**Product**
A wall-mounted enclosure with a door, for electrical switchgear.

**Who needs it**
Panel builders and installers in industry. They build the circuit on the bench, put it in as one unit, and cable it on site. A typical fit is 400 V, 63 A.

**Volume**
- 20,000 a year.

**Size and mass**
- Shut, it fits a wall space 680 mm wide and 1,150 mm high, and stands out 290 mm at most.
- Without gear: 37 kg at most.

**Gear**
- Mounting area of at least 480 x 850 mm, for gear 180 mm deep.
- 130 kg inside, and 25 kg more on the door.
- 150 W of heat, with the inside no more than 20 K above the room.

**Door**
- Opens at least 105°, and can be hung on either side on site.
- Cannot be taken off from outside while locked.
- A quarter turn of one key secures it, with 3 N·m at most.

**Cables**
- They enter from below, through glands M12 to M63 placed where the installer wants them.
- Usable entry area of at least 450 x 90 mm.

**Must fit**
- Wall drillings 555 mm wide and 955 mm high, for M8 bolts.
- The 3 mm double-bit key to DIN 43668.
- M6 ring lug for the supply's earth.

**Environment and standards**
- Halls with dust, hosing down and knocks from trolleys.
- IEC 62208, IP66 and IK10.
- Door to body: 0.1 Ω at most.

## Design

## What the wall, the gear and the hose ask

The wall bolts fix the outline. With the bolts 22.5 mm in from each edge, the box is 600 x 1000 mm. I make it 250 mm deep over the door.

The loads to size for are:
- **Gear inside:** 130 kg plus a 9 kg plate is about 1,360 N, or 340 N at each of four fixings.
- **Door:** about 10 kg of its own plus 25 kg is 345 N, acting 292 mm from the hinge line. Over 700 mm between the outer hinges that pulls 345 x 292 / 700 = 144 N.
- **Seal:** a soft foam at about 20 kPa on a 7 mm lip gives 0.14 N/mm, or 430 N round the door.

## The main choices

| Question | Taken | Rejected, and why |
|---|---|---|
| Shell | Back and sides in one folded piece, top and bottom welded in | One cross-shaped blank: the last folds need a punch that reaches 227 mm down and escapes past the in-turned frame |
| Sheet | Body 1.2 mm, door 1.5 mm | 1.5 and 2.0 mm: about 6 kg more, so 39 kg against 37 |
| Hinges | In a gutter, outside the seal but behind the door's edge | Outside the box: the pins lie bare with the door locked |
| Latch | Tongue and two rods on one cam | Tongue alone: see below |
| Gear | Loose plate on welded studs | Screws into the back wall: each one pierces the seal |
| Cable entry | Removable plate | Drilling the bottom itself: a wrong hole spoils the box |

## A lip, and a gutter round it

The front of each wall turns in 21 mm as a gutter floor, then 17.6 mm forward as a lip, then 7 mm back outwards as a sealing face. Water that passes the door's edge meets the lip and drains down the gutter.

The door carries a foam bead 6 mm high. It closes to 3.9 mm, a squeeze of 35%. The bead is wider across the corners, where the lip is mitred.

## Hinges that fit in the gutter

The pin stands 8.2 mm in from the box's side and 11.5 mm in front of the gutter floor. The door's hemmed return sweeps a radius of 10.2 mm about it. That clears the floor by 1.3 mm and the lip by 1.4 mm, and lets the door open 120°. There the return lands on the hinge leaves, which are the stop.

Each body leaf is held by two M5 screws from inside. A 2.5 mm steel plate behind the floor spreads their pull, and a rubber pad and sealing washers close the holes. The holes are 7 mm, so a leaf can shift 1 mm to align the door.

Both gutters are pierced, and plugs close the unused side. The middle hinge sits 75 mm below centre, which keeps the plugs in the unused gutter well clear of the latch tongue on either hand.

## One quarter turn, three points

With a tongue at mid height only, the door's edge is a 480 mm cantilever towards each corner. With I about 4,500 mm⁴ for the folded edge without its rail, the upright run of seal alone bends it 0.14 x 480⁴ / (8 x 210,000 x 4,500) = 1 mm. That is half of the 2.1 mm squeeze. The rail stiffens the edge, but the seal along the top and bottom adds to the load at the corners, so they need holding too.

Two pins on the cam, at 20 mm radius, drive an upper and a lower rod. A quarter turn moves each by 2 x 20 x sin 45° = 28 mm. Locked, the rods reach 18 mm behind the frame and the tongue 8 mm. The tongue's plastic shoe has a 10° ramp 15 mm long. It rises 2.6 mm, enough to draw in the 2.1 mm of squeeze.

The rods' guides screw onto M6 studs. Half a turn sets a corner by 0.5 mm, and the rod then keeps the guide from turning.

## Hanging the gear, and earthing

Four M8 studs stand inside the back wall, each on a steel disc 20 mm across and 2.5 mm thick, welded to the wall all round. On the bare wall, I estimate that the studs' 9 mm feet would bring it to yield at about 150 kg of gear, short of the 163 kg test load. The wall's stress falls as the foot widens, so the discs lift that to 150 x 20 / 9 = 330 kg. The disc itself, at about twice the wall's thickness, bears more still.

The studs' collars hold the gear plate 10 mm off the wall, which leaves room for screw ends. The plate is 550 x 950 mm and passes the 558 x 958 mm opening. Its corners are cut back to clear the wall bolts.

The hinges turn in plastic bushes and carry no current, so a 6 mm² lead joins door and body. Toothed washers bond the gear plate, and serrated ones the gland plate.

## Materials and processes at 20,000 a year

| Pieces | Material | Process, and what it asks |
|---|---|---|
| Body, top, bottom | Steel DC01, 1.2 mm | Blanked from coil, folded, welded, powder coated; one thickness, mitred gutters |
| Door | DC01, 1.5 mm | Blanked, hemmed, folded, corners welded; hems stop short of the corners |
| Gland plate | DC01, 1.5 mm | Stamped |
| Gear plate | Galvanised DX51D, 2 mm | Blanked, four edges folded |
| Door rails | DC01, 1.2 mm | Roll formed; constant section, with the uprights notched at the lock |
| Hinge leaves and plates, stud discs | S355, 2.5 mm | Stamped; leaves curled |
| Hinge pins; pivots | 23MnB4, hardened; C10C | Cold headed |
| Studs, gland nuts | Stainless 304 | Cold headed; coned feet or weld rings |
| Cam; rods | S235 | Stamped; cut from wire with one end flattened |
| Lock insert | Zinc | Die cast; draft |
| Housing, guides, key | PA6-GF30 | Injection moulded; even walls |
| Cam shoe, rod caps | Acetal | Injection moulded; shoe moulded on the cam |
| Plugs | TPE | Injection moulded |
| Door gasket | Polyurethane foam | Foamed in a closed mould; no joint |
| Flat seals | Foam, EPDM | Die cut |

Screws, nuts, washers, clips, bushes and the O-ring are bought.

## Order of assembly

1. Weld the ends, stud discs, studs and gland nuts to the body. Weld rails, studs and hinge leaves to the door.
2. Mask the studs, threads and hinge bores, then powder coat.
3. Press in the bushes and bond the gaskets.
4. Build lock, guides, cam and rods on the door at the bench, and pin on the body leaves.
5. Fit the plugs and the gear plate, and offer up the door. With it open, screw the leaves on from inside.
6. Connect the earth lead and fit the gland plate.

## Check against the brief

| Target | Verdict |
|---|---|
| Wall space 680 x 1,150 x 290 mm | Met: 600 x 1,004 x 256 mm with screw heads and lock |
| 37 kg | Met as drawn: 33.3 kg with the gear plate. The door's stay, the hinge pins' second stops and the latch's leads have to share the 3.7 kg left |
| Mounting area 480 x 850 mm, gear 180 mm deep | Met: 509 x 909 mm between the washers at its corners; 200 mm deep at the rod guides, the tightest place |
| 130 kg inside | To be tested; I estimate that the wall round the stud discs reaches yield at about 330 kg, and IEC 62208 tests with 1.25 times the load, or 163 kg |
| 25 kg on the door | To be tested |
| 150 W at 20 K | To be tested; 1.4 m² x 5.5 W/m²K x 20 K = 154 W |
| Opens 105°, either hand | Met as drawn: 120°; leaves and plugs change gutters and the door is turned over. To be checked with the stay that the door needs, which has to let it past 105° and change sides with it |
| Not removable when locked | Not shown: the shut door covers the pins, but its cut-back hem leaves each one 82 mm to slide along its axis, clear of its 76 mm hinge. Only a clip holds it, and a tool may reach that through the 9 mm gap at the notch in the door's return. Before release, each pin needs a second stop that can't be undone from outside |
| Quarter turn, 3 N·m | Quarter turn met; torque to be tested, estimated at 2 to 2.4 N·m |
| Cable area 450 x 90 mm, M12 to M63 | Met: 515 x 100 mm inside the gasket |
| Wall bolts, key, M6 lug | Met: 10 mm holes at 555 x 955 mm; an insert with a 3 mm pin and 3.2 mm slots; an M6 stud |
| IP66, IK10, IEC 62208 | To be tested |
| 0.1 Ω | To be tested; the 260 mm lead is 0.8 mΩ, the rest is mostly contacts |

The weak spots, of which I accept only the last two:
- **The door stop is weak.** It acts only about 6.5 mm from the pin. I estimate that metal sets at 45 to 80 N on the door's free edge, so nobody may lean on the open door. Windy places need a stay. People will lean on it all the same, so every box must have one that catches the door past 105° but before the hinge leaves do; its strength and fixings have to be worked out.
- **The latch is not earthed.** It sits in plastic, so wiring must be kept off the rods. A loose wire could still make the lock's metal insert live outside, so flexible leads must tie the cam and both rods to the door's earth; their size and their life over many quarter turns have to be proved.
- **The wall bolts sit close behind the frame.** Their axes are only 1.5 mm inside the opening's edge, so they need a ratchet inside the box, not a long straight extension.
- **The gland plate can stand 0.3 mm proud** once its nuts' weld rings have set down. Its gasket is then squeezed 27%.

To the buyer: the model that follows doesn't yet have the changes to the door stop, the hinge pins and the latch. All three hold up its release, because people could be hurt by a door that gives way or is taken off while locked, or by a live lock.

design.py (build123d, millimetres) builds the pieces and their assembly, and ends with product, the parts list, where each made piece names the folder of its shop programs. Its other words: bodies: what moves as one, the first standing still; joins: how the copies of a body hold; joints: a tree, each at 0 in the pose drawn; after: joints that move first; holds_by: the pair that keeps a setting, or hand, or load; stops: copies that meet at the end of a range; loops: pins that close a linkage; order: each copy with the way it comes from, and how far; show: about six seconds of the product at work; stands: false if it is held, hung or bolted down; mounted: what a wall, door or bench holds; along: threaded on before the wire is fixed; beside: lies by the product; carries: the load of its use; yearly: how many are made in a year; spec: the ratings, loads, sizes and flows of such a product; tools: tool points with their payload; harnesses: wires and cables with their ends, holds and runs, cut to length. Part 1 of 2:

FILE: design.py
"""Wall-mounted steel enclosure with a plain door, three concealed hinges and a three-point latch."""
from math import asin, cos, degrees, radians, sin, tan

from build123d import *


# Box. y = 0 is the floor of the gutter, and heights count from the middle of the box.
WIDTH, HEIGHT, DEPTH, BACK = 600, 1000, 250, 227
BODY_T, GUTTER, LIP_RETURN = 1.2, 21, 7
SEAM = 0.1  # root gap; the walls are too deep to fold from one blank, so top and bottom are welded in
WALL_HOLE, WALL_HOLES = 10, (555, 955)  # for M8 wall bolts
BACK_STUDS, STAND_OFF = (525, 925), 10
EARTH_Y, EARTH_Z, DOOR_EARTH_X = 35, HEIGHT / 2 - 105, 210
STUD_SEAT, LUG_T, CONTACT_T, CONICAL_T, SERRATED_T = 6, 1, 1.4, 1.5, 0.6
SCREW, TAP_DRILL, SCREW_HEAD = 5, 4.2, 3.7  # M5 pan heads hold the gland plate, the hinges and the cam
STUD_DISC = (20, 2.5)  # spreads a back stud's load on the wall, and stays clear of the wall bolt's washer
BACK_STUD = (8, 25 - STUD_DISC[1], (9, 3), (16, STAND_OFF - STUD_DISC[1]))  # stud M8: thread, length, weld foot and collar (across, height)
EARTH_STUD = (6, 17.5, (8, 3), (14, STUD_SEAT))  # stud M6, for lugs with a 6.4 hole
TIP_D, TIP_ANGLE = 3, 7  # the cone on a stud's foot strikes the short-cycle arc, after ISO 13918 PS
M6_PITCH = 1
PLATE_W, PLATE_H, PLATE_T, PLATE_FOLD, PLATE_HOLE = 550, 950, 2, 15, 10.5
PLATE_FLAT = (PLATE_W - 4 * PLATE_T, PLATE_H - 4 * PLATE_T)
PLATE_CORNER = (PLATE_FLAT[0] - BACK_STUDS[0]) / 2  # round the studs, which leaves room for a socket on the wall bolts
FOLD_X, FOLD_Y = (size / 2 - 6 for size in BACK_STUDS)
BEND = 2 * BODY_T

# Gland plate, flush in a recess of the bottom
GLAND_PLATE, GLAND_OPENING, GLAND_R, GLAND_Y = (545, 130), (520, 105), 12, BACK - 80
GLAND_T, GLAND_GASKET_T, GLAND_HOLE, GLAND_PITCH, SCREW_INSET = 1.5, 3, 6, 150, 5.5
SPIGOT, SPIGOT_HOLE, BLIND_L, BLIND_FLANGE, BLIND_TAP = 7.5, 7.6, 13.5, (12, 1.5), (7.5, 10)  # blind weld nuts
RING_D, RING_LAND, RING_H = 10, 0.6, 0.3  # the projection under their flange
MARKS, MARK_PITCH, MARK_D, MARK_H = (20, 4), 25, 2, 0.6  # dimples that centre a drill
GLAND_GAP, GASKET_LAP, GASKET_HOLE = 1.9, 2.5, 7  # the foam (20 kPa) is drawn at its free height, and reaches past the opening's edge
RECESS = (GLAND_PLATE[0] + 2, GLAND_PLATE[1] + 2, GLAND_R + 1)
RECESS_H = GLAND_T + GLAND_GAP
SCREW_X, SCREW_Y = (size / 2 - SCREW_INSET for size in GLAND_PLATE)
GLAND_SCREWS = [(i * GLAND_PITCH, s * SCREW_Y) for i in (-1.5, -0.5, 0.5, 1.5) for s in (-1, 1)] + [(-SCREW_X, 0), (SCREW_X, 0)]
MID = HEIGHT / 2 + SERRATED_T + SCREW_HEAD

# Door
DOOR_W, DOOR_H, RETURN, CHAMFER, CHAMFER_ANGLE = 598, 998, 20, 10, 40
DOOR_T, HEM_R, HEM = 1.5, 0.75, 7
FRONT = BACK - DEPTH
INSIDE = FRONT + DOOR_T
HEM_Y = FRONT + RETURN - HEM_R - DOOR_T
CHAMFER_Y = FRONT + CHAMFER * tan(radians(CHAMFER_ANGLE))
FACE_X = DOOR_W / 2 - CHAMFER - 2 * DOOR_T * tan(radians(CHAMFER_ANGLE / 2))
FACE_Z = DOOR_H / 2 - 2 * DOOR_T  # the corners are welded and dressed; drawn as folded, with their bend reliefs open
SIDE_Z = DOOR_H / 2 - DOOR_T - 2 * SEAM
END_HEM_X = DOOR_W / 2 - 2 * (DOOR_T + HEM_R) - 0.5
GASKET_W, GASKET_T, GASKET_GAP, GASKET_INSET = 10, 6, 3.9, 17  # foam (20 kPa), drawn at its free height
GASKET_CORNERS, GASKET_EDGE = (6, 3), 2.5  # outside and inside: the bead swells at the corners, to cover the mitres
LIP_Y = INSIDE + GASKET_GAP
RAIL_T, RAIL_FOOT, RAIL_H, RAIL_TOP, RAIL_INSET = 1.2, 12, 13, 18, 36
UPRIGHT, CROSS, RAIL_GAP, RAIL_HOLE, RAIL_ROW, RAIL_PITCH = 770, 420, 80, 4.2, 11, 25

# Hinges
HINGE_Z, SWING = (-350, -75, 350), 120  # the middle one leaves the lock's tongue a free path on either hand
BORE, LEAF_T, CURL, TAIL, TOE_X = 5.2, 2.5, 280, 6, 298.5
HINGE_L, KNUCKLE, END_PLAY, KNUCKLE_ROOM = 76, 22, 1.5, 12
BUSH_BORE, BUSH_D, BUSH_L, BUSH_FLANGE = 5, 6, 6, (10, 0.5)
PIN_D, PIN_HEAD, PIN_GRIP = 4.9, 7, HINGE_L + 0.4
CLIP_GROOVE, CLIP_D, CLIP_T = 4, 9, 0.7  # clip DIN 6799 4, on the hinges' pins and the rods' pivots
SEAT_X, SEAT_PITCH, SEAT_HOLE = 291, 52, 7  # holes in both gutters, in which the body leaves can be shifted by 1
BACKING, BACKING_T, BACKING_X, BACKING_HOLE = (15, 90, 3), 2.5, 289.5, 5.3  # plate behind the gutter's floor
PAD_T, PAD_GAP, SEALING_T = 1, 0.8, 1
NOTCH_L, PIN_WAY, SHORT_HEM = HINGE_L + 10, HINGE_L + 6, 3  # the return is notched over a hinge's foot, and its hem is short where the pin goes in
PIN_X = DOOR_W / 2 - DOOR_T - LEAF_T - BUSH_D / 2 - 0.2
PIN_Y = (FRONT + (PIN_X - DOOR_W / 2 + CHAMFER) * tan(radians(CHAMFER_ANGLE))
         + (DOOR_T + LEAF_T + BUSH_D / 2) / cos(radians(CHAMFER_ANGLE)))
NOTCH_Y = PIN_Y + BORE / 2  # at full swing this edge lies flat on the body leaf's arm
LEAF_SPAN = KNUCKLE + 2 * BUSH_FLANGE[1] + END_PLAY
LEAF_SCREWS = [(SEAT_X - PIN_X, s * SEAT_PITCH / 2) for s in (-1, 1)]
SEATS = [(hand * SEAT_X, hand * z + END_PLAY / 2 + up) for hand in (1, -1) for z in HINGE_Z for _, up in LEAF_SCREWS]

# Lock. Its own z points out of the door's face.
LOCK_X = -249
SHIELD_W, SHIELD_H, SHIELD_T, SHIELD_DROP = 30, 49, 6, 5
SHIELD_SIDE_R, SHIELD_END_R, SHIELD_CORNER = 100, 28, 5
HEAD_D, HEAD_TOP, HEAD_SEAT = 15, 5, -3
KEY_PIN, KEY_BORE, KEY_SLOT, KEY_DEPTH = 3, 8.5, 3.2, 7  # 3 mm double-bit insert after DIN 43668
THREAD, THREAD_PITCH, FLATS, THREAD_L, NOSE_D = 22, 1.5, 20, 11, 19.6
NUT_FLATS, NUT_H = 27, 4
CUT_OUT = (22.5, 20.2)  # the usual cut-out of quarter-turn locks
SHIELD_WALL, SHIELD_RIM, SEAL_T, SEAL_ROOM = 2.5, 1, 2, 1.6
JOURNAL, NECK, RUNNING, STEP, O_RING, O_RING_ROOM = 13.2, 11, 0.2, -17, 1.5, 2.2
INSERT_TAP, AXIAL_PLAY = (12, 20), 0.4
SQUARE, SQUARE_HOLE, SQUARE_R = 8, 8.2, 1  # the cam's drive
CAM_T, CAM_W, TONGUE, CRANK, THROW = 3.5, 16, 36.5, 20, 90
TONGUE_W, TONGUE_STEP, SHOE_HOLE = 12, 20, 3.5  # the tongue's end is narrower, so that its shoe passes the rod
SHOE_AT = (-31, (TONGUE_W - CAM_W) / 2)
SHOE_T, SHOE_L, SHOE_PARTING, RAMP_L, RAMP_ANGLE = 1.5, 11, 1, 15, 10
PEG_D, PEG_H, PEG_R = 4, 2, 8.7
PIVOT_D, PIVOT_HEAD, PIVOT_HOLE, SHIM_T, CAM_WASHER_T = 5, 8, 5.2, 1, 1.1
ROD_D, EYE_L, EYE_END = 8, 70, 8  # the flat slides over the cam as the point enters its guide
CAP_L, CAP_SOCKET, POINT_D, POINT_L, POINT_Z = 19, 8, 6, 13, HEIGHT / 2 - 3
GUIDE_Z, GUIDE_D, GUIDE_WALL, GUIDE_BORE, GUIDE_SET = 442, 14, 2.5, 8.3, 1.5
KEY_D, KEY_SHANK, KEY_L, BOW = 8, 10, 24, (22, 44, 11)
CRANK_X, CRANK_Z = CRANK * cos(radians(THROW / 2)), CRANK * sin(radians(THROW / 2))
EYE_T, EYE_W = 0.4 * ROD_D, 1.96 * ROD_D
CAM_FACE = FRONT - BODY_T - SHOE_T  # the tongue's shoe runs on the inside of the gutter
CAM_BACK = CAM_FACE - CAM_T
INSERT_END = CAM_BACK + 0.2  # short of the cam's back, so that the screw clamps
ROD_LEVEL = CAM_FACE - ROD_D / 2  # so do the rods' caps
ROD_REACH = POINT_Z - CAP_L + CAP_SOCKET - CRANK_Z
PIVOT_GRIP = ROD_D + 0.3
GUIDE_FOOT, GUIDE_FLOOR = STUD_SEAT + M6_PITCH + GUIDE_SET, EARTH_STUD[1] + GUIDE_SET + 0.5
EYE_H = -ROD_LEVEL - DOOR_T + 0.1  # the eye's play is left on the side that draws the door in

DRAFT = 1
SLOPE = tan(radians(DRAFT))
ON_BASE = (Align.CENTER, Align.CENTER, Align.MIN)


def strip(line, t):
    """Section of sheet round its centre line."""
    with BuildSketch() as section:
        make_face(line.offset_2d(t / 2, side=Side.LEFT, closed=True).edges())
        make_face(line.offset_2d(t / 2, side=Side.RIGHT, closed=True).edges())
    return section.sketch


def bent_strip(corners, t):
    """The inside radius of each bend is one thickness."""
    with BuildLine() as centre:
        FilletPolyline(*corners, radius=1.5 * t)
    return strip(centre.wire(), t)


def curled_strip(start, heading, radius, angle, t, tail=0):
    """A hem or knuckle that turns to the left from start."""
    with BuildLine() as centre:
        curl = JernArc(start, heading, radius + t / 2, angle)
        if tail:
            Line(curl @ 1, curl @ 1 + (curl % 1) * tail)
    return strip(centre.wire(), t)


def turned(profile):
    """A round piece from its half section (radius, height)."""
    with BuildPart() as piece:
        with BuildSketch(Plane.XZ):
            Polygon(*profile, align=None)
        revolve(axis=Axis.Z)
    return piece.part


def tapped_hole(thread_depth, drill_depth):
    r, core = SCREW / 2, TAP_DRILL / 2
    return turned([(0, 0), (r, 0), (r, thread_depth), (core, thread_depth), (core, drill_depth), (0, drill_depth + 0.6 * core)])


# ---- Box

def gutter_line():
    """Centre line (inset from the wall's outside, y) through gutter floor, lip and sealing face."""
    m = BODY_T / 2
    return [(m, m), (GUTTER - m, m), (GUTTER - m, LIP_Y + m), (GUTTER - LIP_RETURN, LIP_Y + m)]


def body_line():
    m = BODY_T / 2
    return [(0, BACK - m), (WIDTH / 2 - m, BACK - m)] + [(WIDTH / 2 - u, y) for u, y in gutter_line()]


def make_body():
    """Back and both sides, with their gutters."""
    x, z = WIDTH / 2, HEIGHT / 2
    with BuildPart() as body:
        extrude(bent_strip([(-u, y) for u, y in body_line()[:0:-1]] + body_line()[1:], BODY_T), amount=z, both=True)
        with BuildSketch(Plane.XZ.offset(-BEND)):  # mitres
            Polygon((x - GUTTER, z - GUTTER + BEND), (x - GUTTER + BEND, z - GUTTER + BEND), (x - BEND, z - BEND), (x - BEND, z), (x - GUTTER, z), align=None)
            mirror(about=Plane.XZ)
            mirror(about=Plane.YZ)
        extrude(amount=BEND - LIP_Y, mode=Mode.SUBTRACT)
        with BuildSketch(Plane.XZ.offset(-BACK)):
            with GridLocations(*WALL_HOLES, 2, 2):
                Circle(WALL_HOLE / 2)
        extrude(amount=BODY_T, mode=Mode.SUBTRACT)
        with BuildSketch(Plane.XZ):
            with Locations(*SEATS):
                Circle(SEAT_HOLE / 2)
        extrude(amount=-BODY_T, mode=Mode.SUBTRACT)
    return body.part


def end_line():
    return [(BODY_T / 2, BACK - BODY_T - SEAM)] + gutter_line()


def make_top():
    """End wall with its gutter; its outside lies on z = 0."""
    x = WIDTH / 2 - SEAM
    with BuildPart() as end:
        extrude(Plane.ZY * bent_strip(end_line(), BODY_T), amount=x - BEND, both=True)
        with BuildSketch(Plane.XZ.offset(-BEND)):  # mitres
            Polygon((x - BEND, BEND), (x - BEND, GUTTER), (x - GUTTER, GUTTER), (x - GUTTER, GUTTER - BEND), (x - GUTTER + BEND, GUTTER - BEND), align=None)
            mirror(about=Plane.YZ)
        extrude(amount=BEND - LIP_Y, mode=Mode.SUBTRACT)
        with BuildSketch() as wall:
            with Locations((0, BEND)):
                Rectangle(2 * (x - BODY_T), end_line()[0][1] - BEND, align=(Align.CENTER, Align.MIN))
            fillet(wall.vertices().group_by(Axis.Y)[-1], BODY_T)
        extrude(amount=BODY_T)
    return end.part


def recessed(wall):
    """An end wall with the gland plate's recess pressed into it."""
    with BuildPart() as pressed:
        add(wall)
        for level, mode in ((BODY_T, Mode.ADD), (0, Mode.SUBTRACT)):
            with BuildSketch(Plane(origin=(0, GLAND_Y, level))):
                grow = RECESS_H + (BODY_T * tan(radians(22.5)) if level else 0)
                RectangleRounded(RECESS[0] + 2 * grow, RECESS[1] + 2 * grow, RECESS[2] + grow)
            extrude(amount=RECESS_H, taper=45, mode=mode)
    return pressed.part


def make_bottom():
    with BuildPart() as bottom:
        add(recessed(make_top()))
        with BuildSketch(Plane(origin=(0, GLAND_Y, RECESS_H))):
            RectangleRounded(*GLAND_OPENING, GLAND_R / 2)
            with Locations(*GLAND_SCREWS):
                Circle(SPIGOT_HOLE / 2)
        extrude(amount=BODY_T, mode=Mode.SUBTRACT)
    return bottom.part


def make_gland_plate():
    with BuildPart() as plate:
        with BuildSketch():
            RectangleRounded(*GLAND_PLATE, GLAND_R)
            with Locations(*GLAND_SCREWS):
                Circle(GLAND_HOLE / 2, mode=Mode.SUBTRACT)
        extrude(amount=GLAND_T)
        with GridLocations(MARK_PITCH, MARK_PITCH, *MARKS):
            with Locations((0, 0, GLAND_T)):
                Cone(MARK_D / 2 + MARK_H, MARK_D / 2, MARK_H, align=ON_BASE)
            Cone(MARK_D / 2 + MARK_H, MARK_D / 2, MARK_H, align=ON_BASE, mode=Mode.SUBTRACT)
    return plate.part


def make_gland_gasket():
    """Bonded to the plate; its closed holes hug the nuts' spigots."""
    with BuildPart() as gasket:
        with BuildSketch():
            RectangleRounded(*GLAND_PLATE, GLAND_R)
            RectangleRounded(*(size - 2 * GASKET_LAP for size in GLAND_OPENING), GLAND_R / 2, mode=Mode.SUBTRACT)
            with Locations(*GLAND_SCREWS):
                Circle(GASKET_HOLE / 2, mode=Mode.SUBTRACT)
        extrude(amount=GLAND_GASKET_T)
    return gasket.part


def gland_nut_outside(length=BLIND_L):
    r, flange, land = SPIGOT / 2, BLIND_FLANGE[0] / 2, GLAND_GAP + BODY_T
    seat, inner, outer = land + RING_H, (RING_D - RING_LAND) / 2, (RING_D + RING_LAND) / 2
    ring = [(inner - RING_H, seat), (inner, land), (outer, land), (outer + RING_H, seat)]
    return [(r, 0), (r, seat), *ring, (flange, seat), (flange, seat + BLIND_FLANGE[1]), (r, seat + BLIND_FLANGE[1]), (r, length - 0.5), (r - 0.5, length), (0, length)]


def make_gland_nut():
    """Blind, so that no water follows the screw; its spigot stops the plate at the gasket's squeeze."""
    with BuildPart() as nut:
        add(turned([(0, 0), *gland_nut_outside()]))
        add(tapped_hole(*BLIND_TAP), mode=Mode.SUBTRACT)
    return nut.part


def plate_line(size):
    m = PLATE_T / 2
    return [(0, m), (size / 2 - m, m), (size / 2 - m, PLATE_FOLD)]


def make_mounting_plate():
    with BuildPart() as plate:
        with BuildSketch():
            RectangleRounded(*PLATE_FLAT, PLATE_CORNER)
            with GridLocations(*BACK_STUDS, 2, 2):
                Circle(PLATE_HOLE / 2, mode=Mode.SUBTRACT)
        extrude(amount=PLATE_T)
        extrude(Plane.XZ * bent_strip(plate_line(PLATE_W), PLATE_T), amount=FOLD_Y, both=True)
        extrude(Plane.YZ * bent_strip(plate_line(PLATE_H), PLATE_T), amount=FOLD_X, both=True)
        mirror(about=Plane.YZ)
        mirror(about=Plane.XZ)
    return plate.part


def stud_profile(thread, length, foot, collar):
    r, (f, neck), (c, seat) = thread / 2, foot, collar
    cone = [(0, 0), (TIP_D / 2, 0), (f / 2, (f - TIP_D) / 2 * tan(radians(TIP_ANGLE)))]
    return [*cone, (f / 2, neck), (c / 2, neck), (c / 2, seat), (r, seat), (r, length - 0.8), (r - 0.8, length), (0, length)]


def make_stud_disc():
    d, t = STUD_DISC
    return turned([(0, 0), (d / 2, 0), (d / 2, t), (0, t)])


def make_back_stud():
    return turned(stud_profile(*BACK_STUD))


def make_earth_stud():
    return turned(stud_profile(*EARTH_STUD))


def make_plug(hole):
    """Head outside, hollow barb inside."""
    r = hole / 2
    neck, barb = 1.04 * r, 1.12 * r
    return turned([(0, -1.5), (r + 2, -1.5), (r + 3, -0.8), (r + 3, 0), (neck, 0), (neck, BODY_T), (barb, BODY_T),
                   (r - 0.6, 5), (r - 1.6, 5), (r - 1.8, 0), (0, 0)])


def make_wall_plug():
    return make_plug(WALL_HOLE)


def make_hinge_plug():
    return make_plug(SEAT_HOLE)


# ---- Door

def side_line():
    """Centre line through the door's face, chamfer and return."""
    m = DOOR_T / 2
    return [(0, FRONT + m), (DOOR_W / 2 - CHAMFER - m * tan(radians(CHAMFER_ANGLE / 2)), FRONT + m),
            (DOOR_W / 2 - m, CHAMFER_Y + m * tan(radians(45 - CHAMFER_ANGLE / 2))), (DOOR_W / 2 - m, HEM_Y)]


def cap_line():
    """Centre line through the door's face and its top return."""
    m = DOOR_T / 2
    return [(0, FRONT + m), (DOOR_H / 2 - m, FRONT + m), (DOOR_H / 2 - m, HEM_Y)]


def cap_ear():
    """The top return widens to cover the chamfer."""
    return [(DOOR_W / 2 - CHAMFER + 2 * DOOR_T / tan(radians(CHAMFER_ANGLE)), FRONT + 2 * DOOR_T), (DOOR_W / 2, CHAMFER_Y), (DOOR_W / 2, HEM_Y)]


def hem(line):
    return curled_strip(line[-1], (0, 1), HEM_R, 180, DOOR_T, HEM)


def double_flat(d, flats):
    with BuildSketch() as shape:
        Circle(d / 2)
        Rectangle(flats, d + 1, mode=Mode.INTERSECT)
    return shape.sketch


def make_door():
    side = bent_strip(side_line(), DOOR_T)
    heel = Plane(origin=(FACE_X, FRONT + 2 * DOOR_T), z_dir=Vector(1, 0).rotate(Axis.Z, CHAMFER_ANGLE))
    flank = split(side, heel)
    with BuildPart() as door:
        extrude(Plane.ZY * bent_strip(cap_line(), DOOR_T), amount=FACE_X, both=True)
        extrude(Plane.ZY * hem(cap_line()), amount=END_HEM_X, both=True)
        with BuildSketch(Plane.XY.offset(DOOR_H / 2 - DOOR_T)):
            Polygon(*cap_ear(), *[(-x, y) for x, y in reversed(cap_ear())], align=None)
        extrude(amount=DOOR_T)
        mirror(about=Plane.XY)
        extrude(side, amount=FACE_Z, both=True)
        extrude(flank, amount=SIDE_Z, both=True)
        extrude(hem(side_line()), amount=SIDE_Z, both=True)
        mirror(about=Plane.YZ)
        corner, inner_leg = (Align.MAX, Align.MIN, Align.CENTER), -DOOR_T - HEM_R
        with Locations(*[(DOOR_W / 2, 0, z) for z in HINGE_Z]):
            with Locations((0, NOTCH_Y), (inner_leg, HEM_Y - HEM)):
                Box(2 * DOOR_T, RETURN, NOTCH_L, align=corner, mode=Mode.SUBTRACT)
            with Locations((inner_leg, HEM_Y - HEM, (NOTCH_L + PIN_WAY) / 2)):
                Box(2 * DOOR_T, HEM - SHORT_HEM, PIN_WAY, align=corner, mode=Mode.SUBTRACT)
        with BuildSketch(Plane.XZ.offset(-INSIDE)):
            with Locations((LOCK_X, 0)):
                add(double_flat(*CUT_OUT))
        extrude(amount=DOOR_T, mode=Mode.SUBTRACT)
    return door.part


def make_door_gasket():
    with BuildPart() as gasket:
        with BuildSketch():
            for grow, radius, mode in zip((GASKET_W, -GASKET_W), GASKET_CORNERS, (Mode.ADD, Mode.SUBTRACT)):
                RectangleRounded(WIDTH - 2 * GASKET_INSET + grow, HEIGHT - 2 * GASKET_INSET + grow, radius, mode=mode)
        extrude(amount=GASKET_T)
        fillet(gasket.edges().group_by(Axis.Z)[-1], GASKET_EDGE)
    return gasket.part


def rail_line():
    m = RAIL_T / 2
    return [(-RAIL_FOOT, m), (0, m), (0, RAIL_H - m), (RAIL_TOP, RAIL_H - m)]


def rail_holes(length, gap):
    n = length // (2 * RAIL_PITCH)
    return [i * RAIL_PITCH for i in range(-n, n + 1) if abs(i) * RAIL_PITCH >= gap / 2]


def make_rail(length, gap=0):
    with BuildPart() as rail:
        extrude(Plane.YZ * bent_strip(rail_line(), RAIL_T), amount=length / 2, both=True)
        with Locations(*[(x, RAIL_ROW) for x in rail_holes(length, gap)]):
            Cylinder(RAIL_HOLE / 2, RAIL_H, align=ON_BASE, mode=Mode.SUBTRACT)
        if gap:  # room for the lock
            with Locations((0, -2 * RAIL_T)):
                Box(gap, 2 * RAIL_TOP, RAIL_H, align=(Align.CENTER, Align.MIN, Align.MIN), mode=Mode.SUBTRACT)
    return rail.part


def make_upright_rail():
    return make_rail(UPRIGHT, RAIL_GAP)


def make_cross_rail():
    return make_rail(CROSS)


# ---- Hinges, about the pin's axis

def body_leaf_line():
    """Centre line from the toe, along the gutter's floor and up the slanted arm, to where the knuckles start."""
    foot = -LEAF_T / 2 - PIN_Y
    x, y, _ = Vector(0, (BORE + LEAF_T) / 2).rotate(Axis.Z, SWING)
    return [(TOE_X - PIN_X, foot), (x + (foot - y) / tan(radians(SWING)), foot), (x, y)]


def make_body_leaf():
    """Its toe stands over the side wall, which takes the thrust of the open door's stop."""
    line, heading = body_leaf_line(), Vector(-1, 0).rotate(Axis.Z, SWING)
    with BuildPart() as leaf:
        extrude(bent_strip(line, LEAF_T), amount=HINGE_L / 2, both=True)
        extrude(curled_strip(line[-1], heading, BORE / 2, CURL, LEAF_T), amount=HINGE_L / 2, both=True)
        with BuildSketch(Plane.XZ.rotated((0, 0, SWING))):  # room for the door leaf
            RectangleRounded(KNUCKLE_ROOM, LEAF_SPAN, LEAF_T / 2)
        extrude(amount=KNUCKLE_ROOM / 2, both=True, mode=Mode.SUBTRACT)
        with BuildSketch(Plane.XZ.offset(PIN_Y)):  # tapped
            with Locations(*LEAF_SCREWS):
                Circle(SCREW / 2)
        extrude(amount=LEAF_T, mode=Mode.SUBTRACT)
    return leaf.part


def make_door_leaf():
    """Its tail lies on the inside of the door's chamfer, and its knuckle against the return."""
    with BuildPart() as leaf:
        with BuildSketch():
            add(curled_strip((0, -(BUSH_D + LEAF_T) / 2), (1, 0), BUSH_D / 2, CURL, LEAF_T))
            with Locations((0, -BUSH_D / 2)):
                Rectangle(TAIL, LEAF_T, align=Align.MAX)
        extrude(amount=KNUCKLE / 2, both=True)
    return leaf.part


def pin_profile(d, head, grip):
    """Head, shank and the groove for a DIN 6799 clip."""
    r, root, end = d / 2, CLIP_GROOVE / 2, grip + CLIP_T + 0.05
    return [(0, -1.5), (head / 2, -1.5), (head / 2, 0), (r, 0), (r, grip), (root, grip), (root, end), (r, end), (r, end + 1), (r - 0.5, end + 1.5), (0, end + 1.5)]


def make_hinge_pin():
    return turned(pin_profile(PIN_D, PIN_HEAD, PIN_GRIP))


def backing_holes():
    return [(SEAT_X - BACKING_X, up) for _, up in LEAF_SCREWS]


def make_backing(t):
    with BuildPart() as backing:
        with BuildSketch():
            RectangleRounded(*BACKING)
            with Locations(*backing_holes()):
                Circle(BACKING_HOLE / 2, mode=Mode.SUBTRACT)
        extrude(amount=t)
    return backing.part


def make_hinge_plate():
    """Clamps the gutter's floor from wall to lip."""
    return make_backing(BACKING_T)


def make_hinge_pad():
    return make_backing(PAD_T)


# ---- Lock

def shield(inset=0):
    """The escutcheon's barrel-shaped outline."""
    with BuildSketch() as outline:
        Rectangle(SHIELD_W + 1, SHIELD_H + 1)
        for s in (-1, 1):
            with Locations((s * (SHIELD_SIDE_R - SHIELD_W / 2), 0)):
                Circle(SHIELD_SIDE_R - inset, mode=Mode.INTERSECT)
            with Locations((0, s * (SHIELD_END_R - SHIELD_H / 2))):
                Circle(SHIELD_END_R - inset, mode=Mode.INTERSECT)
        fillet([v for v in outline.vertices() if abs(v.X) > 1 and abs(v.Y) > 1], SHIELD_CORNER - inset)
    return Pos(0, -SHIELD_DROP) * outline.sketch


def lock_bore():
    head, journal, neck = ((d + RUNNING) / 2 for d in (HEAD_D, JOURNAL, NECK))
    floor = STEP - O_RING_ROOM
    return turned([(0, CAM_FACE), (neck - (floor - CAM_FACE) * SLOPE, CAM_FACE), (neck, floor), (journal, floor), (journal + (HEAD_SEAT - floor) * SLOPE, HEAD_SEAT),
                   (head, HEAD_SEAT), (head + (SHIELD_T - HEAD_SEAT) * SLOPE, SHIELD_T), (0, SHIELD_T)])


def make_lock_housing():
    end = CAM_FACE + AXIAL_PLAY
    spare = degrees(asin(PEG_D / 2 / PEG_R))
    with BuildPart() as housing:
        extrude(shield(), amount=SHIELD_T, taper=4)
        fillet(housing.edges().group_by(Axis.Z)[-1], 2)
        extrude(shield(SHIELD_RIM), amount=SEAL_ROOM, mode=Mode.SUBTRACT)
        extrude(shield(SHIELD_WALL), amount=SHIELD_T - SHIELD_WALL, taper=4, mode=Mode.SUBTRACT)
        fillet(housing.faces().filter_by(Plane.XY).sort_by(Axis.Z)[-2].edges(), 0.8)
        extrude(double_flat(THREAD, FLATS), amount=SHIELD_T - SHIELD_WALL, taper=-2)
        extrude(double_flat(THREAD, FLATS), amount=-THREAD_L)
        with BuildSketch(Plane.XY.offset(-THREAD_L)):
            Circle(NOSE_D / 2)
        extrude(amount=end + THREAD_L, taper=DRAFT)
        add(lock_bore(), mode=Mode.SUBTRACT)
        with Locations((0, 0, end)), PolarLocations(0, 2, -THROW / 2 - spare):  # the cam's pegs run between two lugs
            Cylinder(THREAD / 2, PEG_H, arc_size=THROW + 2 * spare, align=None, mode=Mode.SUBTRACT)
    return housing.part


def make_lock_gasket():
    with BuildPart() as gasket:
        with BuildSketch():
            add(shield(SHIELD_RIM + 0.1))
            add(double_flat(THREAD, FLATS), mode=Mode.SUBTRACT)
        extrude(amount=SEAL_T)
    return gasket.part


def make_lock_insert():
    head, journal, neck = HEAD_D / 2, JOURNAL / 2, NECK / 2
    with BuildPart() as insert:
        add(turned([(0, CAM_FACE), (neck - (STEP - CAM_FACE) * SLOPE, CAM_FACE), (neck, STEP), (journal, STEP), (journal + (HEAD_SEAT - STEP) * SLOPE, HEAD_SEAT),
                    (head, HEAD_SEAT), (head - (HEAD_TOP - HEAD_SEAT) * SLOPE, HEAD_TOP), (0, HEAD_TOP)]))
        with BuildSketch(Plane.XY.offset(CAM_FACE)):
            RectangleRounded(SQUARE, SQUARE, SQUARE_R, rotation=THROW / 2)
        extrude(amount=INSERT_END - CAM_FACE, taper=DRAFT)
        with BuildSketch(Plane.XY.offset(HEAD_TOP - KEY_DEPTH)):
            Circle(KEY_BORE / 2)
            Rectangle(HEAD_D + 1, KEY_SLOT)
        extrude(amount=KEY_DEPTH, taper=-2, mode=Mode.SUBTRACT)
        with Locations((0, 0, HEAD_TOP - KEY_DEPTH)):
            Cone(KEY_PIN / 2, KEY_PIN / 2 - 0.1, KEY_DEPTH - 0.5, align=ON_BASE)
        add(Pos(Z=INSERT_END) * tapped_hole(*INSERT_TAP), mode=Mode.SUBTRACT)
    return insert.part


def cam_outline():
    """Tongue and crank bar, as they lie when locked."""
    half = CAM_W / 2
    with BuildSketch() as outline:
        SlotCenterToCenter(2 * CRANK, CAM_W, rotation=THROW / 2)
        Polygon((0, half), (-TONGUE_STEP, half), (TONGUE_W - CAM_W - TONGUE_STEP, TONGUE_W - half), (-TONGUE, TONGUE_W - half), (-TONGUE, -half), (0, -half), align=None)
        offset(amount=2)  # out and back, which rounds the inside corners
        offset(amount=-2)
    return outline.sketch


def make_cam():
    with BuildPart() as cam:
        with BuildSketch():
            add(cam_outline())
            RectangleRounded(SQUARE_HOLE, SQUARE_HOLE, SQUARE_R, rotation=THROW / 2, mode=Mode.SUBTRACT)
            with PolarLocations(CRANK, 2, THROW / 2):
                Circle(PIVOT_HOLE / 2, mode=Mode.SUBTRACT)
            with Locations(SHOE_AT):
                Circle(SHOE_HOLE / 2, mode=Mode.SUBTRACT)
        extrude(amount=CAM_T)
        with PolarLocations(PEG_R, 2, THROW / 2):  # half-sheared stop pegs
            Cylinder(PEG_D / 2, CAM_T + PEG_H, align=ON_BASE)
            Cylinder(PEG_D / 2, PEG_H, align=ON_BASE, mode=Mode.SUBTRACT)
    return cam.part


def make_cam_shoe():
    """Moulded over the tongue and through its hole, which is the origin; the ramp leads it behind the frame."""
    wide, top, corner = TONGUE_W + 2 * SHOE_T, CAM_T + SHOE_T, (Align.MIN, Align.MAX)
    parting = Plane(origin=(-TONGUE - SHOE_T - SHOE_AT[0], wide / 2, SHOE_PARTING))
    with BuildPart() as shoe:
        with BuildSketch(parting):
            RectangleRounded(SHOE_L, wide + RAMP_L, SHOE_T, align=corner)
        extrude(amount=top - SHOE_PARTING, taper=DRAFT)
        with BuildSketch(parting):
            RectangleRounded(SHOE_L, wide, SHOE_T, align=corner)
        extrude(amount=-SHOE_PARTING - SHOE_T, taper=DRAFT)
        split(bisect_by=Plane(origin=(0, -wide / 2, top)).rotated((RAMP_ANGLE, 0, 0)), keep=Keep.BOTTOM)
        add(Pos(*SHOE_AT).inverse() * make_cam(), mode=Mode.SUBTRACT)
    return shoe.part


def make_pivot_pin():
    return turned(pin_profile(PIVOT_D, PIVOT_HEAD, PIVOT_GRIP))


def make_lock_rod():
    """Along z from the hole of its eye, which is flattened to one side."""
    flat_end = EYE_L - EYE_END
    with BuildPart() as rod:
        with BuildSketch(Plane(origin=(0, (ROD_D - EYE_T) / 2, flat_end))) as flat:
            SlotOverall(EYE_W, EYE_T)
        with BuildSketch(Plane.XY.offset(flat_end + 1.2 * ROD_D)) as shank:
            Circle(ROD_D / 2)
        loft()
        extrude(flat.sketch, amount=-EYE_L)
        extrude(shank.sketch, amount=ROD_REACH - flat_end - 1.2 * ROD_D)
        Cylinder(PIVOT_HOLE / 2, 2 * ROD_D, rotation=(90, 0, 0), mode=Mode.SUBTRACT)
    return rod.part


def make_rod_cap():
    """Pressed on the rod; its point rides up behind the frame."""
    r, bore, tip = ROD_D / 2 + SHOE_T, (ROD_D - 0.1) / 2, POINT_D / 2
    return turned([(bore + 0.4, 0), (r, 0), (r - 0.06, CAP_L - POINT_L), (tip, CAP_L), (0, CAP_L), (0, CAP_L - SHOE_T), (tip - SHOE_T, CAP_L - SHOE_T),
                   (bore - 0.8, CAP_SOCKET), (bore, CAP_SOCKET), (bore, 0.8)])


def make_rod_guide():
    """Screwed on its stud: each half turn sets the door's corner by 0.5, and the rod then keeps it from turning."""
    with BuildPart() as guide:
        with BuildSketch(Plane.XY.offset(GUIDE_FOOT)):
            Circle(GUIDE_D / 2)
        extrude(amount=EYE_H + GUIDE_BORE / 2 + GUIDE_WALL - GUIDE_FOOT, taper=DRAFT / 2)
        fillet(guide.edges().group_by(Axis.Z)[-1], 2)
        Cylinder(EARTH_STUD[0] / 2, GUIDE_FLOOR, align=ON_BASE, mode=Mode.SUBTRACT)
        with Locations((0, 0, EYE_H)):
            Cone(GUIDE_BORE / 2 + GUIDE_D * SLOPE / 2, GUIDE_BORE / 2, GUIDE_D, rotation=(90, 0, 0), mode=Mode.SUBTRACT)
    return guide.part


def make_key():
    """Double-bit key, 3 mm, along x from its tip."""
    long, wide, thick = BOW
    with BuildPart() as key:
        with BuildSketch():
            with Locations((KEY_L + long / 2, 0)):
                RectangleRounded(long, wide, 8)
        extrude(amount=thick / 2, taper=2)
        with BuildSketch(Plane.XY.offset(1.25)):
            with Locations((KEY_L + long / 2, 0)):
                RectangleRounded(long - 5, wide - 5, 5.5)
        extrude(amount=thick / 2, taper=-2, mode=Mode.SUBTRACT)
        fillet(key.faces().filter_by(Plane.XY).sort_by(Axis.Z)[1].edges(), 1)
        mirror(about=Plane.XY)
        with BuildSketch(Plane.YZ):
            Circle(KEY_D / 2)
        extrude(amount=KEY_DEPTH)
        with BuildSketch(Plane.YZ.offset(KEY_DEPTH)):
            Circle(KEY_SHANK / 2)
        extrude(amount=KEY_L + 1 - KEY_DEPTH)
        Box(KEY_DEPTH, HEAD_D - 1, KEY_SLOT - 0.4, align=(Align.MIN, Align.CENTER, Align.CENTER))
        with Locations(Plane.YZ):
            Cone(KEY_PIN / 2 + 0.3, KEY_PIN / 2 + 0.05, KEY_L - 1, align=ON_BASE, mode=Mode.SUBTRACT)
    return key.part


# ---- Bought parts

def make_washer(bore, outside, t):
    return turned([(bore / 2, 0), (outside / 2, 0), (outside / 2, t), (bore / 2, t)])


def make_nut(thread, flats, height):
    with BuildPart() as nut:
        with BuildSketch():
            RegularPolygon(flats / 2, 6, major_radius=False)
            Circle(thread / 2, mode=Mode.SUBTRACT)
        extrude(amount=height)
    return nut.part


def make_screw(length):
    r = SCREW / 2
    return turned([(0, -length), (r - 0.6, -length), (r, 0.6 - length), (r, 0), (4.75, 0), (4.75, 1.7), (2.85, SCREW_HEAD), (0, SCREW_HEAD)])


def make_clip():
    with BuildPart() as clip:
        add(make_washer(CLIP_GROOVE, CLIP_D, CLIP_T))
        Box(CLIP_D, 0.83 * CLIP_GROOVE, 3 * CLIP_T, align=(Align.MIN, Align.CENTER, Align.CENTER), mode=Mode.SUBTRACT)
    return clip.part


def make_bush():
    """Its flange stands on z = 0."""
    r, outside, (flange, t) = BUSH_BORE / 2, BUSH_D / 2, BUSH_FLANGE
    return turned([(r, t - BUSH_L), (outside, t - BUSH_L), (outside, 0), (flange / 2, 0), (flange / 2, t), (r, t)])


def make_o_ring():
    with BuildPart() as ring:
        Torus((NECK + O_RING) / 2, O_RING / 2)
    return ring.part

# ---- Places
BOX = Pos(Z=MID)
FLOOR = BOX * Pos(0, GLAND_Y, -HEIGHT / 2)
ON_BACK = BOX * Pos(Y=BACK - BODY_T) * Rot(X=90)
ON_DOOR = BOX * Pos(Y=INSIDE) * Rot(X=-90)
LOCK = BOX * Pos(LOCK_X, FRONT) * Rot(X=90)
CAM = LOCK * Pos(Z=CAM_BACK) * Rot(Z=-THROW)  # the door is shut and not yet locked, as it is hung
HINGES = [BOX * Pos(PIN_X, PIN_Y, z) for z in HINGE_Z]
BODY_LEAVES = [at * Pos(Z=END_PLAY / 2) for at in HINGES]  # set so that each lower knuckle carries
PIN_HEADS = [at * Pos(Z=HINGE_L / 2) * Rot(X=180) for at in BODY_LEAVES]
BACKINGS = [at * Pos(BACKING_X - PIN_X, BODY_T - PIN_Y) * Rot(X=-90) for at in BODY_LEAVES]
BACKING_SEATS = [at * Pos(*hole, PAD_GAP + BACKING_T) for at in BACKINGS for hole in backing_holes()]
PLUGS = [ON_BACK * at * Pos(Z=-BODY_T) for at in GridLocations(*WALL_HOLES, 2, 2)]
PLATE_STUDS = [ON_BACK * at for at in GridLocations(*BACK_STUDS, 2, 2)]
EARTH_STUDS = [BOX * Rot(Y=turn) * Pos(BODY_T - WIDTH / 2, EARTH_Y, -EARTH_Z) * Rot(Y=90) for turn in (0, 180)] + [ON_DOOR * Pos(DOOR_EARTH_X, -EARTH_Z)]
EARTH_SEATS = [at * Pos(Z=STUD_SEAT + lug) for at, lug in zip(EARTH_STUDS, (0, LUG_T, LUG_T))]
GUIDES = [ON_DOOR * Pos(LOCK_X, 0) * Rot(Z=turn) * Pos(CRANK_X, -GUIDE_Z) for turn in (0, 180)]
SCREW_SEATS = [FLOOR * Pos(*at) * Rot(X=180) for at in GLAND_SCREWS]
PIVOTS = [LOCK * Rot(Z=turn) * Pos(CRANK_X, -CRANK_Z) for turn in (0, 180)]
RODS = [at * Pos(Z=ROD_LEVEL) * Rot(X=-90) for at in PIVOTS]
PIVOT_HEADS = [at * Pos(Z=CAM_FACE) * Rot(X=180) for at in PIVOTS]

if __name__ == "__main__":
    stud = make_earth_stud()
    assembly = Compound(children=[
        BOX * make_body(),  # Body-1
        BOX * Pos(Z=HEIGHT / 2) * Rot(Y=180) * make_top(),  # Top-1
        BOX * Pos(Z=-HEIGHT / 2) * make_bottom(),  # Bottom-1
        FLOOR * make_gland_plate(),  # Gland plate-1
        FLOOR * Pos(Z=GLAND_T) * make_gland_gasket(),  # Gland gasket-1
        *[FLOOR * Pos(*at, GLAND_T) * make_gland_nut() for at in GLAND_SCREWS],  # Gland nut
        *[at * make_washer(5.3, 10, SERRATED_T) for at in SCREW_SEATS],  # Serrated washer
        *[at * Pos(Z=SERRATED_T) * make_screw(8) for at in SCREW_SEATS],  # Gland screw
        *[at * make_wall_plug() for at in PLUGS],  # Wall plug
        *[at * make_stud_disc() for at in PLATE_STUDS],  # Stud disc
        *[at * Pos(Z=STUD_DISC[1]) * make_back_stud() for at in PLATE_STUDS],  # Back stud
        ON_BACK * Pos(Z=STAND_OFF) * make_mounting_plate(),  # Mounting plate-1
        *[at * Pos(Z=STAND_OFF + PLATE_T) * make_washer(8.2, 16, CONTACT_T) for at in PLATE_STUDS],  # Washer M8
        *[at * Pos(Z=STAND_OFF + PLATE_T + CONTACT_T) * make_nut(8, 13, 6.8) for at in PLATE_STUDS],  # Nut M8
        *[at * stud for at in EARTH_STUDS],  # Earth stud
        *[at * stud for at in GUIDES],  # Guide stud
        *[at * make_washer(6.4, 14, CONICAL_T) for at in EARTH_SEATS],  # Conical washer
        *[at * Pos(Z=CONICAL_T) * make_nut(6, 10, 5.2) for at in EARTH_SEATS],  # Nut M6
        BOX * make_door(),  # Door-1
        ON_DOOR * make_door_gasket(),  # Door gasket-1
        *[ON_DOOR * Rot(Z=turn) * Pos(Y=RAIL_INSET - WIDTH / 2) * make_upright_rail() for turn in (90, 270)],  # Upright rail
        *[ON_DOOR * Rot(Z=turn) * Pos(Y=RAIL_INSET - HEIGHT / 2) * make_cross_rail() for turn in (0, 180)],  # Cross rail
        *[at * make_body_leaf() for at in BODY_LEAVES],  # Body leaf
        *[at * Rot(Z=CHAMFER_ANGLE) * make_door_leaf() for at in HINGES],  # Door leaf
        *[at * Rot(X=turn) * Pos(Z=KNUCKLE / 2) * make_bush() for at in HINGES for turn in (0, 180)],  # Hinge bush
        *[at * make_hinge_pin() for at in PIN_HEADS],  # Hinge pin
        *[at * Pos(Z=PIN_GRIP) * Rot(Z=90) * make_clip() for at in PIN_HEADS],  # Hinge clip
        *[at * make_hinge_pad() for at in BACKINGS],  # Hinge pad
        *[at * Pos(Z=PAD_GAP) * make_hinge_plate() for at in BACKINGS],  # Hinge plate
        *[at * make_washer(5.7, 10, SEALING_T) for at in BACKING_SEATS],  # Sealing washer
        *[at * Pos(Z=SEALING_T) * make_screw(8) for at in BACKING_SEATS],  # Hinge screw
        *[BOX * Pos(x, 0, z) * Rot(X=-90) * make_hinge_plug() for x, z in SEATS if x < 0],  # Hinge plug
        LOCK * make_lock_housing(),  # Lock housing-1
        LOCK * make_lock_gasket(),  # Lock gasket-1
        LOCK * Pos(Z=-DOOR_T - NUT_H) * Rot(Z=90) * make_nut(THREAD, NUT_FLATS, NUT_H),  # Lock nut-1
        LOCK * Pos(Z=STEP - O_RING_ROOM / 2) * make_o_ring(),  # O-ring-1
        LOCK * make_lock_insert(),  # Lock insert-1
        CAM * make_cam(),  # Cam-1
        CAM * Pos(*SHOE_AT) * make_cam_shoe(),  # Cam shoe-1
        CAM * Pos(Z=-CAM_WASHER_T) * make_washer(5.1, 12, CAM_WASHER_T),  # Cam washer-1
        CAM * Pos(Z=-CAM_WASHER_T) * Rot(X=180) * make_screw(12),  # Cam screw-1
        *[at * make_pivot_pin() for at in PIVOT_HEADS],  # Pivot pin
        *[at * Pos(Z=PIVOT_GRIP) * Rot(Z=-90) * make_clip() for at in PIVOT_HEADS],  # Pivot clip
        *[at * Pos(Z=CAM_BACK - SHIM_T) * make_washer(5.3, 10, SHIM_T) for at in PIVOTS],  # Pivot washer
        *[at * make_lock_rod() for at in RODS],  # Lock rod
        *[at * Pos(Z=ROD_REACH - CAP_SOCKET) * make_rod_cap() for at in RODS],  # Rod cap
        *[at * make_rod_guide() for at in GUIDES],  # Rod guide
        Pos(WIDTH / 2 + 10, BACK - 40, BOW[2] / 2) * make_key(),  # Key-1
    ])


def copies(name, *numbers):
    return [f"{name}-{n}" for n in numbers]


def made(name, material, finish, **more):
    return {name: {"folder": name.lower().replace(" ", "_"), "material": material, "finish": finish, **more}}


def put(names, way=None, travel=40, **more):
    return {"put": names, **({"from": way, "travel": travel} if way else {}), **more}


def thread(male, start, end, d=THREAD, pitch=THREAD_PITCH):
    return [{"male": male, "d": d, "pitch": pitch, "from": (0, 0, start), "to": (0, 0, end)}]


GREY = "#acb0b1 paint"
LEFT, RIGHT, FORE, AFT, DOWN, UP = (-1, 0, 0), (1, 0, 0), (0, -1, 0), (0, 1, 0), (0, 0, -1), (0, 0, 1)
ONE_TWO, THREE, FOUR, SIX, TEN = (range(1, n + 1) for n in (2, 3, 4, 6, len(GLAND_SCREWS)))
RAILS = copies("Upright rail", *ONE_TWO) + copies("Cross rail", *ONE_TWO)
DOOR_STUDS = ["Earth stud-3", *copies("Guide stud", *ONE_TWO)]
OFF_WALL = {1: [(40, 0, 0), (0, -80, 0)], 2: [(-40, 0, 0), (0, -80, 0)]}
BY_GLAND = [(0, GLAND_Y - 30, 0), (0, 0, -HEIGHT - 20)]
OFF_GUTTER = [(0, 10, 0), (-100, 0, 0), *BY_GLAND]
OVER_LUGS = {2: [(-100, 0, 0), *BY_GLAND], 3: [(0, 50, 0), *BY_GLAND]}
LUGS = [(at * Pos(Z=STUD_SEAT)).position for at in EARTH_STUDS]

product = {
    "name": "Wall-mounted steel enclosure, 1000 x 600 x 250",
    "yearly": 20000,
    "pieces": {
        **made("Body", "steel DC01", GREY),
        **made("Top", "steel DC01", GREY),
        **made("Bottom", "steel DC01", GREY),
        **made("Gland plate", "steel DC01", GREY),
        **made("Gland gasket", "foam", "black foam"),
        **made("Gland nut", "stainless steel 304", "stainless steel"),
        **made("Wall plug", "TPE", "#acb0b1 plastic"),
        **made("Stud disc", "structural steel S355", GREY),
        **made("Back stud", "stainless steel 304", "stainless steel"),
        **made("Mounting plate", "galvanised steel DX51D", "zinc steel"),
        **made("Earth stud", "stainless steel 304", "stainless steel"),
        **made("Guide stud", "stainless steel 304", "stainless steel", folder="earth_stud"),
        **made("Door", "steel DC01", GREY),
        **made("Door gasket", "foam", "black foam"),
        **made("Upright rail", "steel DC01", GREY),
        **made("Cross rail", "steel DC01", GREY),
        **made("Body leaf", "structural steel S355", "zinc steel"),
        **made("Door leaf", "structural steel S355", GREY),
        **made("Hinge pin", "bolt steel 23MnB4", "zinc steel"),
        **made("Hinge plate", "structural steel S355", "zinc steel"),
        **made("Hinge pad", "rubber EPDM", "black rubber"),
        **made("Hinge plug", "TPE", "#acb0b1 plastic"),
        **made("Lock housing", "PA6-GF30", "black plastic", threads=thread(True, 0, -THREAD_L)),
        **made("Lock gasket", "rubber EPDM", "black rubber"),
        **made("Lock insert", "zinc", "chrome"),
        **made("Cam", "mild steel S235", "zinc steel"),
        **made("Cam shoe", "acetal (POM)", "black plastic"),
        **made("Pivot pin", "cold-heading steel C10C", "zinc steel"),
        **made("Lock rod", "mild steel S235", "zinc steel"),
        **made("Rod cap", "acetal (POM)", "black plastic"),
        **made("Rod guide", "PA6-GF30", "black plastic", threads=thread(False, GUIDE_FOOT, GUIDE_FLOOR, EARTH_STUD[0], M6_PITCH)),
        **made("Key", "PA6-GF30", "black plastic"),
        "Gland screw": {"bought": "ISO7045 M5x8"},
        "Cam screw": {"bought": "ISO7045 M5x12"},
        "Hinge screw": {"bought": "ISO7045 M5x8"},
        "Hinge clip": {"bought": "DIN6799 4"},
        "Hinge bush": {"bought": "plastic flanged bush 5x6x6", "material": "PA6", "finish": "black plastic", "grams": 0.1},
        "Sealing washer": {"bought": "bonded sealing washer M5, 5.7x10x1", "material": "steel", "finish": "zinc steel", "grams": 0.3},  # its NBR lip isn't drawn
        "Cam washer": {"bought": "toothed contact washer NF E 25-511 M5, 5.1x12", "material": "spring steel", "finish": "zinc steel", "grams": 0.8},  # drawn flat
        "Washer M8": {"bought": "toothed contact washer NF E 25-511 M8, 8.2x16", "material": "spring steel", "finish": "zinc steel", "grams": 1.6},  # drawn flat
        "Nut M8": {"bought": "ISO4032 M8"},
        "Serrated washer": {"bought": "serrated lock washer DIN 6798 A 5.3", "material": "spring steel", "finish": "zinc steel", "grams": 0.2},  # drawn flat
        "Conical washer": {"bought": "conical washer DIN 6796 M6", "material": "spring steel", "finish": "zinc steel", "grams": 1.4},  # drawn flat
        "Nut M6": {"bought": "ISO4032 M6"},
        "Lock nut": {"bought": "lock nut M22x1.5, 27 across flats", "material": "steel", "finish": "zinc steel", "grams": 8, "threads": thread(False, 0, NUT_H)},
        "O-ring": {"bought": "ORING 11x1.5"},
        "Pivot clip": {"bought": "DIN6799 4"},
        "Pivot washer": {"bought": "NYLON M5"},
    },
    "bodies": {
        "box": ["Body-1"],
        "door": ["Door-1", "Door gasket-1", *RAILS, *DOOR_STUDS, *copies("Door leaf", *THREE), *copies("Hinge bush", *SIX), "Conical washer-3", "Nut M6-3",
                 *copies("Rod guide", *ONE_TWO), "Lock housing-1", "Lock gasket-1", "Lock nut-1", "O-ring-1"],
        "cam": ["Lock insert-1", "Cam-1", "Cam shoe-1", "Cam washer-1", "Cam screw-1", *[c for name in ("Pivot pin", "Pivot clip", "Pivot washer") for c in copies(name, *ONE_TWO)]],
        "upper rod": ["Lock rod-1", "Rod cap-1"],
        "lower rod": ["Lock rod-2", "Rod cap-2"],
    },
    "joins": [
        *[[c, "Body-1", "weld"] for c in ("Top-1", "Bottom-1")],  # continuous, dressed plasma seams; the weld metal that fills the corner reliefs isn't drawn
        *[[c, "Body-1", "weld"] for c in copies("Stud disc", *FOUR)],  # all round the edge
        *[[f"Back stud-{n}", f"Stud disc-{n}", "weld"] for n in FOUR],  # stud welds, as below
        *[[c, "Body-1", "weld"] for c in copies("Earth stud", *ONE_TWO)],  # stud welds over the whole foot; the cones are drawn unmelted
        *[[c, "Bottom-1", "weld"] for c in copies("Gland nut", *TEN)],  # ring projection welds; drawn before the rings set down, which leaves the gasket 27 % squeezed
        *[[c, "Door-1", "weld"] for c in DOOR_STUDS],  # stud welds
        *[[c, "Door-1", "weld"] for c in RAILS],  # spot welds
        *[[c, "Door-1", "weld"] for c in copies("Door leaf", *THREE)],  # in a jig: a flare weld along the return, and a spot through the tail
        *[[f"Hinge bush-{n}", f"Door leaf-{(n + 1) // 2}", "press"] for n in SIX],
        *[[f"Rod cap-{n}", f"Lock rod-{n}", "press"] for n in ONE_TWO],
        ["Cam shoe-1", "Cam-1", "overmould"],
        *[[c, "Body-1", "snap"] for c in copies("Wall plug", *FOUR) + copies("Hinge plug", *SIX)],
        ["Door gasket-1", "Door-1", "glue"],
        ["Gland gasket-1", "Gland plate-1", "glue"],
    ],
    "joints": [
        {"name": "door", "type": "hinge", "on": "box", "moves": "door", "at": HINGES[1].position, "axis": UP, "range": [0, SWING], "holds_by": "hand"},
        {"name": "lock", "type": "hinge", "on": "door", "moves": "cam", "at": (LOCK * Pos(Z=STEP)).position, "axis": FORE, "range": [0, THROW],
         "holds_by": ["O-ring-1", "Lock insert-1"]},  # when locked, mostly by the gasket pressing shoe and caps on the frame
        *[{"name": rod, "type": "hinge", "on": "cam", "moves": rod, "at": at.position, "axis": AFT} for rod, at in zip(("upper rod", "lower rod"), RODS)],
    ],
    "loops": [{"between": [rod, "door"], "type": "slot", "at": (at * Pos(Z=EYE_H)).position, "axis": AFT, "along": UP} for rod, at in zip(("upper rod", "lower rod"), GUIDES)],
